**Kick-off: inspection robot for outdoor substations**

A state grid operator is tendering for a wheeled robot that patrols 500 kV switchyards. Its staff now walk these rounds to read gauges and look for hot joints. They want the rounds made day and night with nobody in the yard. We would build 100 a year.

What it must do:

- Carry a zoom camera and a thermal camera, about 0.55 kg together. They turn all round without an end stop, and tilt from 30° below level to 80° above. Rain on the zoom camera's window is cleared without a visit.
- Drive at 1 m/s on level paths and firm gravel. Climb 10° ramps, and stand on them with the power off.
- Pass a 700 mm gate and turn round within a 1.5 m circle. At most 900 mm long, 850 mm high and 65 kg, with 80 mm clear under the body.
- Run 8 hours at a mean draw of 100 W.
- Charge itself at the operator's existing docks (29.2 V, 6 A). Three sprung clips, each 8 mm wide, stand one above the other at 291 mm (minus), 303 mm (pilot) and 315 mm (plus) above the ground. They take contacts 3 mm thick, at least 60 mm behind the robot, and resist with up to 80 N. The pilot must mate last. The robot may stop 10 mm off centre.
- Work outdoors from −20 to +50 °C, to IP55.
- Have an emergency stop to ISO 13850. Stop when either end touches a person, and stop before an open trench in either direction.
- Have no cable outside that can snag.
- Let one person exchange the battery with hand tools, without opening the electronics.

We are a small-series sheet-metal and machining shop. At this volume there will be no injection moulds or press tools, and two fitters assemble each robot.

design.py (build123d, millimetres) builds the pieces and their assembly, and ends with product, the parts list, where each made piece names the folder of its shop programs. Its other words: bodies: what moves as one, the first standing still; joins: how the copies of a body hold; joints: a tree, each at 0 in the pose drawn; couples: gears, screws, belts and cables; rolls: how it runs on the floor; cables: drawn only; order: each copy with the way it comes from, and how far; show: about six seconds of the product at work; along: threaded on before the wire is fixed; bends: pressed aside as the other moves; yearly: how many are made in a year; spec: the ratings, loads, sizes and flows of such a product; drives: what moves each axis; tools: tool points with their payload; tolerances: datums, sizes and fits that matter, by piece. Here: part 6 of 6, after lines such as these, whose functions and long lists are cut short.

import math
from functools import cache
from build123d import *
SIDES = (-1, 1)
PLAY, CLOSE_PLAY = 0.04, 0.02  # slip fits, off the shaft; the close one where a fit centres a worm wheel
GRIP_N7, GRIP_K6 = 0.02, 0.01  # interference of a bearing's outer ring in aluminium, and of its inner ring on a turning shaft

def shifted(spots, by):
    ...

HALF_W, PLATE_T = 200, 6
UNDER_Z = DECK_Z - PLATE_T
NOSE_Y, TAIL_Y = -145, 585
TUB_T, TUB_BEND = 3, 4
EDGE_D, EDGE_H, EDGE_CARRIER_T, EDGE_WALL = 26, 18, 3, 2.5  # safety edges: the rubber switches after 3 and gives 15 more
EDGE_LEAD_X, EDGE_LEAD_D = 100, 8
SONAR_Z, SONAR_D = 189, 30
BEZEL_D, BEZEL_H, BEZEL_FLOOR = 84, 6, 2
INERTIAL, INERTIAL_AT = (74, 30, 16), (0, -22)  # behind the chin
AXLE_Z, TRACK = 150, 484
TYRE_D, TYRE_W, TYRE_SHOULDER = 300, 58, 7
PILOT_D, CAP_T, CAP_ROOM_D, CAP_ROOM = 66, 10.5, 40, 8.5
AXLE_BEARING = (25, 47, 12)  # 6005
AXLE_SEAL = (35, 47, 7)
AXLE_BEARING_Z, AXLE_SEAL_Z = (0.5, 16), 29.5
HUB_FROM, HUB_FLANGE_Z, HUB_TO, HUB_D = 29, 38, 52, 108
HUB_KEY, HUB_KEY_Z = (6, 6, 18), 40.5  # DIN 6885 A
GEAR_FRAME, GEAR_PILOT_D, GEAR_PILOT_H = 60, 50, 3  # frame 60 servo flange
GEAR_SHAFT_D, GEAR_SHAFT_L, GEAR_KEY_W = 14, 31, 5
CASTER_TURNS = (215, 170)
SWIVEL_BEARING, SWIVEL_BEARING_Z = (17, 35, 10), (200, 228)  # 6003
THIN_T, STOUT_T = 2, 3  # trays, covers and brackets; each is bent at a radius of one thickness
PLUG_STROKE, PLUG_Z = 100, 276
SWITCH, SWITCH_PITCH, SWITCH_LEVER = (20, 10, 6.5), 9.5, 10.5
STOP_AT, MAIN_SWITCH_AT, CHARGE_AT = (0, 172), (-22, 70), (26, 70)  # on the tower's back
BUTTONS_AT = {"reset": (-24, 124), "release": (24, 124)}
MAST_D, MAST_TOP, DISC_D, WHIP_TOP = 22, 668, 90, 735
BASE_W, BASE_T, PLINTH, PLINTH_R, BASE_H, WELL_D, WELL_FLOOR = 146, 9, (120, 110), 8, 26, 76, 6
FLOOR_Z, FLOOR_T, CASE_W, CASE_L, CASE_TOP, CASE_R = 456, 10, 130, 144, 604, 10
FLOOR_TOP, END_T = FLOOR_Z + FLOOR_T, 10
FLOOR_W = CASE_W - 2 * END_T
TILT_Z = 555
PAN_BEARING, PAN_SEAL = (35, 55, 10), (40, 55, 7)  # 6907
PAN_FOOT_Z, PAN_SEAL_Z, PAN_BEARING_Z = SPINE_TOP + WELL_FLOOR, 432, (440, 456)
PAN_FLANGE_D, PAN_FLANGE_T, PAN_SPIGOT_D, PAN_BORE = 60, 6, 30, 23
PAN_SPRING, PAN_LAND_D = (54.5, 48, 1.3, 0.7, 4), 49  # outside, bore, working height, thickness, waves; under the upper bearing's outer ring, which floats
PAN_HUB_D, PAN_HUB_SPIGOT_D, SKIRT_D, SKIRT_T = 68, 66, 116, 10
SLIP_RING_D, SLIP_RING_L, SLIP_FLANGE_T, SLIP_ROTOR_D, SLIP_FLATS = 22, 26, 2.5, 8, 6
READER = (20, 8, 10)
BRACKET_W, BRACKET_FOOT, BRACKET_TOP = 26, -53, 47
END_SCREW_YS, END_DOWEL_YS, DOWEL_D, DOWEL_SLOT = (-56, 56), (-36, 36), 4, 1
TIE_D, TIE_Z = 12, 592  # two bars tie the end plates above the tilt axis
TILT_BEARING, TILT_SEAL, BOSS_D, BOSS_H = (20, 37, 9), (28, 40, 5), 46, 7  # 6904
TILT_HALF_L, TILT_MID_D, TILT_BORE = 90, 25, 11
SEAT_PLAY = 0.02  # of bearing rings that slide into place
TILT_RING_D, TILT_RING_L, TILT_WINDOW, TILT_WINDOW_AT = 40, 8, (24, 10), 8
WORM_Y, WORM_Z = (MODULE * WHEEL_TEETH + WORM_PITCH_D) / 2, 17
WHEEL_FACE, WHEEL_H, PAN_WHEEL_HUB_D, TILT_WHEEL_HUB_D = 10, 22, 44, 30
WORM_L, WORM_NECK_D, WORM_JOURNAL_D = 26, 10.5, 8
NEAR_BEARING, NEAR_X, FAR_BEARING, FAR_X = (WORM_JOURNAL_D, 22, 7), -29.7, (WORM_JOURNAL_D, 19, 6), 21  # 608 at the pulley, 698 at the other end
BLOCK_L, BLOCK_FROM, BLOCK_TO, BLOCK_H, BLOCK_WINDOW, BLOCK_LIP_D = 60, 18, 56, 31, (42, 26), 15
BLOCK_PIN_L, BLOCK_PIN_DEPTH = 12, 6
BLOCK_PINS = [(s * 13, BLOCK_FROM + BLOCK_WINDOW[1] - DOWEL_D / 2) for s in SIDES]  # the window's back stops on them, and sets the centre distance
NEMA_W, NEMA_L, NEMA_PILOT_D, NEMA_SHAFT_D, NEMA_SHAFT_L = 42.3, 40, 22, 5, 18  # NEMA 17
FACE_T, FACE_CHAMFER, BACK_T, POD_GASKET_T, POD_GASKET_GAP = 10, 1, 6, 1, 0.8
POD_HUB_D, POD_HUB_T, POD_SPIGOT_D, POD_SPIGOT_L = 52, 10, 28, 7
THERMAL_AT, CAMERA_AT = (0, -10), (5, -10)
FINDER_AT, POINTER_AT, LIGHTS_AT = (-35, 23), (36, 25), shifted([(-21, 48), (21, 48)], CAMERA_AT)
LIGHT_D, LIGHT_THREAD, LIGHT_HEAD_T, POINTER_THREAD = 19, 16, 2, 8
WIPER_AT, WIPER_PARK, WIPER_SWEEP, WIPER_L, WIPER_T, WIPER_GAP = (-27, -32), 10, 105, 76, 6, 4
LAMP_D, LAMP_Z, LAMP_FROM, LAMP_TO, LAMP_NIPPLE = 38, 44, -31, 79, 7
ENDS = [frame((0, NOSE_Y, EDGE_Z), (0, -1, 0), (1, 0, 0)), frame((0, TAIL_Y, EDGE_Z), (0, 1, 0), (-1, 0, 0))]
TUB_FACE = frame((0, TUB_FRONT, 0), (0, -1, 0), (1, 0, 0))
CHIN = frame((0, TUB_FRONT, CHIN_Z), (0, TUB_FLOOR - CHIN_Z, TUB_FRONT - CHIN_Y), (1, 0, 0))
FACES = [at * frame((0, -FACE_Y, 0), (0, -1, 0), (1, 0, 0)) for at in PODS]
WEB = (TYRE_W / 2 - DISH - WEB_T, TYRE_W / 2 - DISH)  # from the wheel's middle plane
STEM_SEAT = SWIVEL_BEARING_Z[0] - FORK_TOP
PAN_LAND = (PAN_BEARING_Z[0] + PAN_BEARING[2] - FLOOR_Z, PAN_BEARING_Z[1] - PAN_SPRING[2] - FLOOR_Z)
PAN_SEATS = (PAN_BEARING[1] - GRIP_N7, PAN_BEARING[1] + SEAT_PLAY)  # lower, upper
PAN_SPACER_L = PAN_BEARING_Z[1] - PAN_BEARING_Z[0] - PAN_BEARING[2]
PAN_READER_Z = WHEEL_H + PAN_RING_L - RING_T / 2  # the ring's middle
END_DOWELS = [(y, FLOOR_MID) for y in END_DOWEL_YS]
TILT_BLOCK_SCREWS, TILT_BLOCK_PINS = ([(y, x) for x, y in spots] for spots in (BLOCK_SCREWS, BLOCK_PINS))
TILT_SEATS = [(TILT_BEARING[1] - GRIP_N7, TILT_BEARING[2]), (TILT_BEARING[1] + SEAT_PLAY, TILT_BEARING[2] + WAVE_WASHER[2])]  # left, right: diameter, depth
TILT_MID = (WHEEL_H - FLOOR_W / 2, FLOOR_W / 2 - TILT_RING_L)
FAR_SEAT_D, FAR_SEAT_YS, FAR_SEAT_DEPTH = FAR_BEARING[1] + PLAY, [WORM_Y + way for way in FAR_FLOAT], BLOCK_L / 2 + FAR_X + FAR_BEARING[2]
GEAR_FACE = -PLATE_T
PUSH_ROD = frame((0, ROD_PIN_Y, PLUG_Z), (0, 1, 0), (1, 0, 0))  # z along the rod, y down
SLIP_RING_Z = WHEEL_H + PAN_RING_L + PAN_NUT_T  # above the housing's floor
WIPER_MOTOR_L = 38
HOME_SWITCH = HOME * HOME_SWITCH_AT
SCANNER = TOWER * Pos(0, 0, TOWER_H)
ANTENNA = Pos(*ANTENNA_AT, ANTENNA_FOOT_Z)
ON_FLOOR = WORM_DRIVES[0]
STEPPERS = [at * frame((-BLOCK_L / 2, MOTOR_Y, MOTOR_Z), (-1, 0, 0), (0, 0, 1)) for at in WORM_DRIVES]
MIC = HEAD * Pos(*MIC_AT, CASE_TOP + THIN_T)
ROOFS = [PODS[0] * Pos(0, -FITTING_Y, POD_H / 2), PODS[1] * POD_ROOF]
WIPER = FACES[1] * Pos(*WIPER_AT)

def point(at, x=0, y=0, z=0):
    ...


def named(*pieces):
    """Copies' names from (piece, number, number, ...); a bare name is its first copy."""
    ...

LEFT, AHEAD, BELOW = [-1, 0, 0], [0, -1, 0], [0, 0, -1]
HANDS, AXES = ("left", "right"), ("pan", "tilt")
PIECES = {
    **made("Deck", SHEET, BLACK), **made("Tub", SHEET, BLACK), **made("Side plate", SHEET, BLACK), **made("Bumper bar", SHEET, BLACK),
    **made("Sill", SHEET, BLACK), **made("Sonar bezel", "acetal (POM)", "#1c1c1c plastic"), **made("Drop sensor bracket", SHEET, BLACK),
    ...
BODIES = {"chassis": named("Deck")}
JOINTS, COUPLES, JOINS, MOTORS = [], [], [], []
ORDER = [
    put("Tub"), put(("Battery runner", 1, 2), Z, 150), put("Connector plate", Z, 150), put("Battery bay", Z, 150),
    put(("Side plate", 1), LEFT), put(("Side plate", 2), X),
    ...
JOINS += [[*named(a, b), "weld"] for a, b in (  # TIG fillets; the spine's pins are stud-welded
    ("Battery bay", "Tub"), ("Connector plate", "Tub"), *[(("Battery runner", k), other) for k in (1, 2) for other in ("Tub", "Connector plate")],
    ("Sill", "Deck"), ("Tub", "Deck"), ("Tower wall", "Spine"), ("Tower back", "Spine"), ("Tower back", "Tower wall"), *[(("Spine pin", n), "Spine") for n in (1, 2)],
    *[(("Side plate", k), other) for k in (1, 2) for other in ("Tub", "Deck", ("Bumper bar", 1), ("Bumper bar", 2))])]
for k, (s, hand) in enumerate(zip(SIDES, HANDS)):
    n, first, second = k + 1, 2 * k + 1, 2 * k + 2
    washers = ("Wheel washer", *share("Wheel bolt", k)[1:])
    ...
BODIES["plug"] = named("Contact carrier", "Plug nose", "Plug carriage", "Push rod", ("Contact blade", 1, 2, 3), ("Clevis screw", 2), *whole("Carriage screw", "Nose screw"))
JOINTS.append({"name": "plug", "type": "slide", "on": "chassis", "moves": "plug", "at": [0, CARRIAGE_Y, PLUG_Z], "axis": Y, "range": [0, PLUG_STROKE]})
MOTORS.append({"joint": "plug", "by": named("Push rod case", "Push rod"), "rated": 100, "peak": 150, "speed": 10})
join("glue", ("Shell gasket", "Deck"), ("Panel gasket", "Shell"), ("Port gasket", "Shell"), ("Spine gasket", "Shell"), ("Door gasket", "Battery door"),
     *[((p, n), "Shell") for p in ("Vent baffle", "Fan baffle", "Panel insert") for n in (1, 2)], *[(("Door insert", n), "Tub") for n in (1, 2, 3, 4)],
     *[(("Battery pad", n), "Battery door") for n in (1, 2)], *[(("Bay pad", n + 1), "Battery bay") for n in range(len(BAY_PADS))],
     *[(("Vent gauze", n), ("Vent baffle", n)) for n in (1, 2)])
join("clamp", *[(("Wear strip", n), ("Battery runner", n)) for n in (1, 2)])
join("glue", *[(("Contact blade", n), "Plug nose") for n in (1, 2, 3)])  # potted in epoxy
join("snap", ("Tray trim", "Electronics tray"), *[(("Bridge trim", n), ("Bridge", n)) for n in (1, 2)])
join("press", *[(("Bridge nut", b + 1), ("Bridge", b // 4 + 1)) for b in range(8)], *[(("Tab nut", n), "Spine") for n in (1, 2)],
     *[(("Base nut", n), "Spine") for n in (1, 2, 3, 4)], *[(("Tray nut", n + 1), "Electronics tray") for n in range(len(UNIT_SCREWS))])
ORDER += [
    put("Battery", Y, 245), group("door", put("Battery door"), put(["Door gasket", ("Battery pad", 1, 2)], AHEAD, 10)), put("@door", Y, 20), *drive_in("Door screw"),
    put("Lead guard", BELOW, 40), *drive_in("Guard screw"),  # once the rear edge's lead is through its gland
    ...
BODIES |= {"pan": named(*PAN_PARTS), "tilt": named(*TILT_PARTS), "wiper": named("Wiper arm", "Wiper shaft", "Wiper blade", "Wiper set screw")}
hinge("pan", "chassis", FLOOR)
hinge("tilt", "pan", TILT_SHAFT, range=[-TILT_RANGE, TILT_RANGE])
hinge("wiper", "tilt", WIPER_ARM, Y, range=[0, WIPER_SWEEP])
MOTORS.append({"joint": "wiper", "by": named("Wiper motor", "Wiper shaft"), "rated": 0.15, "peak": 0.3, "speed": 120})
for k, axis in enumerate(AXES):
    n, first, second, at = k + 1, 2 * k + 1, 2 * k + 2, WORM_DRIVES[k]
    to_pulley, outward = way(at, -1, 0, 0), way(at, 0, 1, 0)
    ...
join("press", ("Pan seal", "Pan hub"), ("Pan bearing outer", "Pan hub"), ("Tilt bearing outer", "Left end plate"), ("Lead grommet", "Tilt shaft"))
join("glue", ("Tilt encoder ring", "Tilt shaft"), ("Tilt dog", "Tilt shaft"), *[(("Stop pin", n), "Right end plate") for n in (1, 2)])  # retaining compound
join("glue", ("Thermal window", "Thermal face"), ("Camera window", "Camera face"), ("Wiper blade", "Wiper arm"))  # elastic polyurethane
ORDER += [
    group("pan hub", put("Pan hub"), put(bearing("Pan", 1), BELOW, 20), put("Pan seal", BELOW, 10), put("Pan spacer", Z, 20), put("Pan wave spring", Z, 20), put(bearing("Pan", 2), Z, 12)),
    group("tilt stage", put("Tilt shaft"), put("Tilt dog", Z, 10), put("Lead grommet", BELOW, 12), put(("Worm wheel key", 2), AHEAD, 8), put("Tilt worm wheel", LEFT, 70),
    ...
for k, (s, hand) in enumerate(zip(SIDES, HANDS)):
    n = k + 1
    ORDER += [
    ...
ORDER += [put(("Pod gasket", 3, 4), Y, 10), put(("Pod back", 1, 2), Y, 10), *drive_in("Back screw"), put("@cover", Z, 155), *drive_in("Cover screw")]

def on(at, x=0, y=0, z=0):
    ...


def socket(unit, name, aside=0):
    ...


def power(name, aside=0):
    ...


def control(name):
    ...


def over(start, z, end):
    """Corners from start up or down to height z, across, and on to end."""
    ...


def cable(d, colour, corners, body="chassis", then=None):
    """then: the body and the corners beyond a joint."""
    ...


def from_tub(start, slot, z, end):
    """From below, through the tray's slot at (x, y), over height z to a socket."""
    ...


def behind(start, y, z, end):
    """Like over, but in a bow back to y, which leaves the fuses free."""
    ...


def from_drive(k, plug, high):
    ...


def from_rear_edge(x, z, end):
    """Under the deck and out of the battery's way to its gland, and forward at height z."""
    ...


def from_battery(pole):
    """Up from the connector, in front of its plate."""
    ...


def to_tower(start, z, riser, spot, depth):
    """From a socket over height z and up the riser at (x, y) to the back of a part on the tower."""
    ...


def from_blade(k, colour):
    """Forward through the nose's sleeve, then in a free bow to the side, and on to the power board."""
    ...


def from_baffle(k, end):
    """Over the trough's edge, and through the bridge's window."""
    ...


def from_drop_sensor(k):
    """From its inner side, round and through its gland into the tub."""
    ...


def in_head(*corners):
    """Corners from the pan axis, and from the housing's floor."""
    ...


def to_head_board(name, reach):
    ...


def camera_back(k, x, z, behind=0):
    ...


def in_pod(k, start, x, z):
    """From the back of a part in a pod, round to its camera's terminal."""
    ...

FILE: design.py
def pod_lead(k, name, d, colour, inside, beside=0):
    """From the head board in a loose turn round the tilt shaft, which takes up its 90 degrees either way, and through the shaft into a pod."""
    s, axis, r = SIDES[k], TILT_Z - FLOOR_TOP, LOOP_R + beside
    x, y, plug = TILT_WINDOW_AT + s * (4 + beside), s * beside, to_head_board(name, 7 if beside else 13.4)
    loop = in_head((x, -s * r, plug[0].Z - FLOOR_TOP), (x, -s * r, axis + LOOP_R), (x, 0, axis + LOOP_R))
    shaft = in_head((x, s * 12, axis - LOOP_R), (x, y, axis - LOOP_R), (x, y, axis), (s * (TILT_HALF_L + 12), y, axis))
    return cable(d, colour, [*plug[::-1], *loop], "pan", ("tilt", [*shaft, *inside]))


TERMINAL = THIN_T + 36  # back of a contact block
RELEASE_TERMINALS = shifted([(4, 0), (-4, 0)], BUTTONS_AT["release"])
SLIP_RING_FOOT = SLIP_RING_Z - SLIP_RING_L
LOOP_R, BESIDE = 23.2, 2.8  # of the cameras' leads round the tilt shaft; a thin lead runs beside each

# Rails: pack 25.6 V, 40 A fuse, main switch; behind them the drive rail (contactor, 2 x 12 A, 30 A peak) and, through a 10 A blade fuse, the power board.
#   Power board, through self-resetting fuses: the pack's voltage to computer (1.3 A), converter (1 A) and the servo driver's logic (0.3 A); 12 V 3 A to switch,
#   radio, scanner, amplifier, fan and controller board. Behind the safety relay: 20 V 2 A for the head, 12 V 0.5 A for the push rod.
#   Its plugs are keyed by series and number of ways: only those of one voltage and pin-out are alike.
#   Converter: 24 V +-1 % from 18 to 36 V, for safety relay (0.1 A), contactor coil (0.1 A), safe torque off and brakes (0.7 A).
#   Controller board: 5 V and 3.3 V, 0.3 A. Head board: 20 V for the stepper drivers, which bear 29; 12 V 2 A for cameras, lamp, lights and wiper; 5 V and 3.3 V.
#   Charging: blades or hand socket, 29.2 V 6 A, through diodes and a 10 A blade fuse to the pack's side of the main switch. Either pilot drops the contactor.
#   The pack reports charge and temperature on the RS-485 line, and below 5 deg C gives the charger's current to its heater first, a foil that stays under 40 deg C.
# Wheel motors and brakes: servo driver, cables of 3 x 2.5 + 2 x 0.5 mm2; their encoders: servo driver, shielded cables. Its chopper holds the rail under 31 V.
# Stop button and both safety edges: the safety relay, which cuts all six drives, and stays off until the reset button is pressed with the contactor proved open.
#   Channel A: contactor coil and the driver's first torque-off input. Channel B: its second one, and the supply of both brakes, which so close whatever
#   the driver's logic does. Each channel has its own contact, and cables that carry nothing else. The other two contacts feed head and push rod.
#   The contactor also needs the controller's signal, so it is off by default. The release button lifts the brakes while it is held, to push the robot.
#   The edges stop it from 0.15 m/s in 13 mm; it is held to that speed in reverse, and where scanner or ultrasonic sensor see anything within 1.5 m.
# Drop sensors: the servo driver's forward limit inputs. Ground lost, or a broken lead, stops it from 1.18 m/s in 0.21 m; it can still back off.
# Push rod: bridge on the controller board. Its potentiometer, the home switch, the pilots and the ultrasonic sensor: that board's inputs.
# Fan: power board. Inertial unit: computer. Speaker: the computer's line output, through the amplifier.
# Pan and tilt steppers: drivers on the head board, ribbons of 4 x 0.34 mm2; both encoders: its inputs. Pointer and probe: its 5 V, a switch and a one-wire input.
# Cameras: two network links and 12 V through slip ring, head board and tilt shaft; lamp, lights, finder and wiper: the cameras' ports.
#   The microphone's line passes the head board to the zoom camera's audio input, and reaches the computer in that camera's stream.
# The leads to tower, fan and speaker have a plug and 150 mm of slack under the shell, so that spine and shell lift off; the blades' leads have one in
# the nose's sleeve, which is mated outside the port; not drawn
CABLES = [
    cable(6, "red", from_tub(from_battery("plus"), (50, -14), 330, socket("Fuse holder", "in"))),
    cable(6, "black", [*from_battery("minus"), *over((-18, 30, UNDER_Z), 334, socket("Servo driver", "minus"))]),
    cable(6, "red", to_tower(socket("Fuse holder", "out"), 332, (6, -8), (MAIN_SWITCH_AT[0] + 7, MAIN_SWITCH_AT[1] - 8), TERMINAL)),
    cable(6, "red", to_tower(socket("Contactor", "in"), 350, (14, 0), (MAIN_SWITCH_AT[0] - 7, MAIN_SWITCH_AT[1] + 8), TERMINAL)),
    cable(6, "red", over(socket("Contactor", "out"), 350, socket("Servo driver", "plus"))),
    cable(6, "red", behind(socket("Fuse holder", "out", -4.5), -40, 322, socket("Fuse block", "pack"))),
    cable(6, "red", behind(socket("Contactor", "in", 4.5), -40, 354, socket("Fuse block", "switched"))),
    cable(3, "red", over(socket("Fuse block", "board"), 330, power("battery", -7.5))),
    cable(3, "red", over(socket("Fuse block", "charge", -4.5), 326, power("battery", 2.5))),
    cable(3, "violet", from_tub(from_battery("bus a"), (34, 30), 310, control("battery"))),
    cable(3, "black", over(socket("Servo driver", "minus", -4.5), 336, power("battery", -2.5))),
    *[cable(7, "orange", from_tub(from_drive(k, "motor", 80), slot, 338, socket("Servo driver", f"{HANDS[k]} motor"))) for k, slot in enumerate(((-10, -8), (18, -2)))],
    *[cable(5, "green", from_tub(from_drive(k, "encoder", 62), slot, 330, socket("Servo driver", f"{HANDS[k]} encoder"))) for k, slot in enumerate(((3, 2), (-22, 18)))],
    cable(4, "yellow", to_tower(socket("Safety relay", "stop"), 378, (14, -6), STOP_AT, TERMINAL)),
    cable(3, "yellow", to_tower(socket("Safety relay", "reset"), 382, (8, -12), BUTTONS_AT["reset"], TERMINAL)),
    cable(3, "yellow", to_tower(socket("Converter", "release"), 370, (-8, 0), RELEASE_TERMINALS[0], TERMINAL)),
    cable(3, "yellow", to_tower(socket("Servo driver", "release"), 368, (-10, 10), RELEASE_TERMINALS[1], TERMINAL)),
    cable(3, "yellow", over(socket("Contactor", "mirror"), 340, socket("Safety relay", "mirror"))),
    cable(3, "yellow", over(socket("Contactor", "coil"), 340, power("coil"))),
    cable(3, "black", over(power("converter"), 326, socket("Converter", "in"))),
    cable(3, "yellow", over(socket("Converter", "out"), 344, socket("Safety relay", "supply"))),
    cable(4, "yellow", over(power("feed"), 356, socket("Safety relay", "feed"))),
    cable(4, "yellow", over(socket("Safety relay", "run"), 336, power("run"))),
    cable(3, "yellow", over(socket("Safety relay", "channel a"), 336, power("channel a"))),
    cable(3, "yellow", over(power("torque off"), 332, socket("Servo driver", "channel a"))),
    cable(3, "yellow", over(socket("Safety relay", "channel b"), 326, socket("Servo driver", "channel b"))),
    cable(3, "black", over(power("driver"), 330, socket("Servo driver", "logic"))),
    cable(5, "yellow", from_tub([on(ENDS[0], EDGE_LEAD_X, 0, z) for z in (-PLATE_T - 1, -85)], (30, -6), 324, socket("Safety relay", "front edge"))),
    cable(5, "yellow", from_rear_edge(-94, 350, socket("Safety relay", "rear edge"))),
    *[cable(3, "yellow", from_tub(from_drop_sensor(k), slot, 325, socket("Servo driver", f"{HANDS[k]} drop"))) for k, slot in enumerate(((-26, -2), (-6, 18)))],
    cable(5, "black", to_tower(power("socket"), 340, (-14, 10), CHARGE_AT, 14)),
    *[from_blade(k, colour) for k, colour in enumerate(("black", "white", "red"))],
    cable(2, "grey", [on(HOME_SWITCH, 0, -2.5, SWITCH[2] / 2), *over(on(HOME_SWITCH, 0, -14, SWITCH[2] / 2), 296, control("home"))]),
    cable(4, "black", over(on(PUSH_ROD, 0, -28, 60), 318, control("rod"))),
    cable(4, "black", from_tub([*[on(TUB_FACE, 0, SONAR_Z, BEZEL_FLOOR - z) for z in (40, 54)], (0, -40, 215)], (14, 2), 310, control("sonar"))),
    cable(4, "black", from_tub([*[on(CHIN, 18, INERTIAL_AT[1], -TUB_T - INERTIAL[2] - z) for z in (0, 20)], (18, -40, 205)], (14, -14), 344,
                               socket("Computer", "inertial"))),
    cable(4, "black", over(power("computer"), 344, socket("Computer", "supply"))),
    cable(3, "black", over(power("switch"), 316, socket("Ethernet switch", "supply"))),
    cable(3, "black", over(power("radio"), 300, socket("Radio", "supply"))),
    cable(3, "black", over(power("controller"), 306, control("supply"))),
    cable(2, "black", from_baffle(0, power("fan"))),
    cable(3, "black", over(power("amplifier"), 310, socket("Amplifier", "supply"))),
    cable(3, "grey", over(socket("Computer", "audio"), 344, socket("Amplifier", "line"))),
    cable(3, "grey", from_baffle(1, socket("Amplifier", "speaker"))),
    cable(4, "violet", over(socket("Computer", "bus"), 344, socket("Servo driver", "bus"))),
    cable(4, "grey", over(socket("Computer", "serial"), 344, control("serial"))),
    cable(5, "blue", over(socket("Computer", "network"), 346, socket("Ethernet switch", "computer"))),
    cable(5, "blue", over(socket("Ethernet switch", "radio"), 320, socket("Radio", "network"))),
    cable(5, "blue", over(socket("Ethernet switch", "scanner"), 334, on(SCANNER, 3, -3))),
    cable(3, "black", over(power("scanner"), 326, on(SCANNER, -3, -3))),
    cable(5, "black", over(socket("Radio", "antenna"), 356, on(ANTENNA, z=-14))),
    cable(4, "black", over(power("head"), 364, socket("Head socket", "supply"))),
    cable(5, "blue", over(socket("Ethernet switch", "thermal"), 372, socket("Head socket", "thermal"))),
    cable(5, "blue", over(socket("Ethernet switch", "camera"), 320, socket("Head socket", "camera"))),
    cable(3, "violet", over(control("head"), 356, socket("Head socket", "bus"))),
    cable(10, "grey", over(socket("Head socket", "head"), 360, on(ON_FLOOR, 0, 0, SLIP_RING_FOOT))),

    cable(3.5, "grey", [*in_head((0, 0, BRACKET_TOP + 2), (0, 0, 62), (28, -20, 62)), *to_head_board("slip ring", 13.4)], "pan"),
    cable(1.5, "red", [on(STEPPERS[0], 12, 0, -NEMA_L), on(STEPPERS[0], 12, 0, -NEMA_L - 16), *to_head_board("pan motor", 15)], "pan"),
    cable(1.5, "red", [on(STEPPERS[1], NEMA_W / 2, 0, -30), on(STEPPERS[1], NEMA_W / 2 + 6.5, 0, -30), *to_head_board("tilt motor", 6.5)], "pan"),
    cable(1.5, "green", [*in_head((-30, -READER[0] / 2, PAN_READER_Z), (-30, -44, PAN_READER_Z), (30, -44, PAN_READER_Z)), *to_head_board("pan encoder", 11)], "pan"),
    cable(1.5, "green", [*in_head((50, -READER[0] / 2, 64), (50, -20, 64), (35, -29, 64)), *to_head_board("tilt encoder", 6.5)], "pan"),
    cable(2.5, "grey", [on(MIC, z=-12), on(MIC, z=-26), *in_head((28, 32, 114)), *to_head_board("microphone", 13)], "pan"),
    pod_lead(0, "thermal", 3.5, "blue", [camera_back(0, 0, 0, 22), camera_back(0, 0, 0)]),
    pod_lead(1, "camera", 3.5, "blue", [camera_back(1, -31, 0, 28), camera_back(1, 0, 0, 28), camera_back(1, 0, 0)]),
    pod_lead(0, "pointer", 2, "grey", [on(FACES[0], *POINTER_AT, FACE_T - z) for z in (46, 26)], BESIDE),
    pod_lead(1, "probe", 2, "grey", [on(ROOFS[1], x, z=z) for x, z in ((-34, -20), (0, -20), (0, -6))], BESIDE),
    in_pod(0, [on(FACES[0], *FINDER_AT, FACE_T - LIGHT_HEAD_T - 24)], -14, 10),
    in_pod(0, [on(ROOFS[0], z=-LAMP_NIPPLE), on(ROOFS[0], z=-20)], 0, 12),
    *[in_pod(1, [on(FACES[1], *spot, FACE_T - LIGHT_HEAD_T - 24)], 15 * s, 10) for spot, s in zip(LIGHTS_AT, SIDES)],
    in_pod(1, [on(WIPER, z=-WIPER_MOTOR_L)], -14, -24),
]


def fit(at, d, band, **more):
    """A round face, with its band about the size as drawn."""
    return {"at": list(at), "d": d, "size": band, **more}


def seats(d, band, bearing, starts):
    """A piece's bearing seats, which begin at these heights."""
    return [fit((0, 0, z + bearing[2] / 2), d, band, ra=0.8) for z in starts]


def faces(place, *spots):
    return [{"at": list(at), "place": place} for at in spots]


def end_plate_fits(k):
    (d, deep), top = TILT_SEATS[k], END_T + BOSS_H
    return [fit((0, 0, deep / 2), d, "JS7", position=0.03, ra=0.8), fit((0, 0, top - TILT_SEAL[2] / 2), TILT_SEAL[1], "H8", position=0.05),
            fit((*END_DOWELS[0], END_T / 2), DOWEL_D, "H7", position=0.03), *faces(0.05, (d / 2 - 1, 0, deep))]


def pin_holes(spots, z):
    return [fit((*at, z), DOWEL_D, "H7", position=0.02) for at in spots]


FITS = {
    "Axle": [*seats(AXLE_BEARING[0] + GRIP_K6, "js6", AXLE_BEARING, AXLE_BEARING_Z[:1]), fit((0, 0, HUB_KEY_Z), AXLE_BEARING[0] - PLAY, "js7"),
             fit((0, 0, HUB_FROM), GEAR_SHAFT_D, "H7")],
    "Axle housing": [*seats(AXLE_BEARING[1] - GRIP_N7, "JS7", AXLE_BEARING, AXLE_BEARING_Z), fit((0, 0, GEAR_FACE + GEAR_PILOT_H / 2), GEAR_PILOT_D, "H7", position=0.03)],
    "Hub": [fit((0, 0, HUB_KEY_Z), AXLE_BEARING[0], "H7"), fit((0, 0, HUB_TO - 2), PILOT_D - PLAY, "js7"), fit((0, 0, HUB_FROM + 4), AXLE_SEAL[0], "h9", ra=0.8)],
    "Rim": [fit((0, 0, sum(WEB) / 2), PILOT_D, "H8")],
    "Caster stem": seats(SWIVEL_BEARING[0] + GRIP_K6, "js6", SWIVEL_BEARING, [STEM_SEAT]),
    "Swivel housing": seats(SWIVEL_BEARING[1] - GRIP_N7, "JS7", SWIVEL_BEARING, [z - SWIVEL_BEARING_Z[0] for z in SWIVEL_BEARING_Z]),
    "Head base": [fit((0, 0, WELL_FLOOR / 2), PAN_SPIGOT_D, "H7")],
    "Pan shaft": [*seats(PAN_BEARING[0], "js6", PAN_BEARING, [PAN_BEARING_Z[0] - PAN_FOOT_Z]), fit((0, 0, -2), PAN_SPIGOT_D - PLAY, "js7"),
                  fit((0, 0, FLOOR_TOP + WHEEL_H / 2 - PAN_FOOT_Z), PAN_BEARING[0] - CLOSE_PLAY, "js6")],
    "Pan hub": [*[seat for d, band, z in zip(PAN_SEATS, ("JS7", "JS6"), PAN_BEARING_Z) for seat in seats(d, band, PAN_BEARING, [z - FLOOR_Z])],
                fit((0, 0, FLOOR_T / 2), PAN_HUB_SPIGOT_D - CLOSE_PLAY, "js6"), *faces(0.05, *[(PAN_LAND_D / 2 + 1, 0, z) for z in PAN_LAND])],
    "Pan spacer": faces(0.05, *[(PAN_SEAL[0] / 2 - 1, 0, z) for z in (0, PAN_SPACER_L)]),
    "Tie bar": faces(0.05, *[(TIE_D / 2 - 2, 0, z) for z in (0, FLOOR_W)]),
    "Head floor": [fit((0, 0, FLOOR_T / 2), PAN_HUB_SPIGOT_D, "H7"), *pin_holes(BLOCK_PINS, FLOOR_T - BLOCK_PIN_DEPTH / 2),
                   *faces(0.05, *[(s * FLOOR_W / 2, 0, FLOOR_T / 2) for s in SIDES])],
    "Left end plate": [*end_plate_fits(0), *pin_holes(TILT_BLOCK_PINS, BLOCK_PIN_DEPTH / 2)],
    "Right end plate": end_plate_fits(1),
    "Tilt shaft": [*seats(TILT_BEARING[0] - SEAT_PLAY, "js6", TILT_BEARING, [-FLOOR_W / 2 - TILT_BEARING[2], FLOOR_W / 2]),
                   *faces(0.05, *[(0, TILT_BEARING[0] / 2 + 1, z) for z in TILT_MID])],
    "Pod hub": [fit((0, 0, POD_HUB_T / 2), TILT_BEARING[0], "H7"), fit((0, 0, -POD_SPIGOT_L / 2), POD_SPIGOT_D - PLAY, "js7"), fit((0, 0, POD_HUB_T + 4), TILT_SEAL[0], "h9", ra=0.8)],
    "Worm": [*seats(WORM_JOURNAL_D, "js6", NEAR_BEARING, [NEAR_X]), *seats(WORM_JOURNAL_D, "js6", FAR_BEARING, [FAR_X])],
    "Worm block": [fit((NEAR_X + NEAR_BEARING[2] / 2, WORM_Y, WORM_Z), NEAR_BEARING[1] - GRIP_N7, "JS7", position=0.02, ra=0.8),
                   *[fit((FAR_X + FAR_BEARING[2] / 2, y, WORM_Z), FAR_SEAT_D, "JS7", position=0.02) for y in FAR_SEAT_YS], *faces(0.02, (0, BLOCK_FROM + BLOCK_WINDOW[1], BLOCK_PIN_DEPTH / 2))],
}
TOLERANCES = {name: {"general": "ISO 2768-mK", "features": features} for name, features in FITS.items()}

product = {
    "name": "Substation inspection robot",
    "yearly": 100,
    "pieces": PIECES,
    "bodies": BODIES,
    "joins": JOINS,
    "joints": JOINTS,
    "couples": COUPLES,
    "drives": MOTORS,
    "tools": [{"on": "Camera face-1", "at": point(FACES[1], *CAMERA_AT, FACE_T), "payload_kg": 0}],
    "rolls": {"along": AHEAD, "wheels": [["left wheel", "Tyre-1"], ["right wheel", "Tyre-2"]]},
    "bends": [named("Switch lever", "Contact carrier")],
    "cables": CABLES,
    "tolerances": TOLERANCES,
    "order": ORDER,
    "show": [
        {"move": {"left swivel": 90 - CASTER_TURNS[0], "right swivel": 90 - CASTER_TURNS[1]}, "seconds": 0.6},
        {"move": {"roll": 400, "left caster": -255, "right caster": -255}, "seconds": 1.4},
        {"move": {"pan": 70, "tilt": -45}, "seconds": 1.2},
        {"move": {"wiper": WIPER_SWEEP}, "seconds": 0.4},
        {"move": {"wiper": 0, "pan": -110, "tilt": 45}, "seconds": 1.5},
        {"move": {"pan": 0, "tilt": 0, "roll": 0, "left caster": 0, "right caster": 0}, "seconds": 1.4},
        {"move": {"plug": PLUG_STROKE}, "seconds": 0.8},
    ],
    "spec": {"grams": 57000, "size": [TRACK + TYRE_W, TAIL_Y - NOSE_Y + 2 * EDGE_D, WHIP_TOP], "volts": 25.6, "watts": 100, "run_hours": 8, "ip": 55,
             "use": "outdoor", "celsius": [-20, 50], "hot": {"Battery-1": 40}},
}
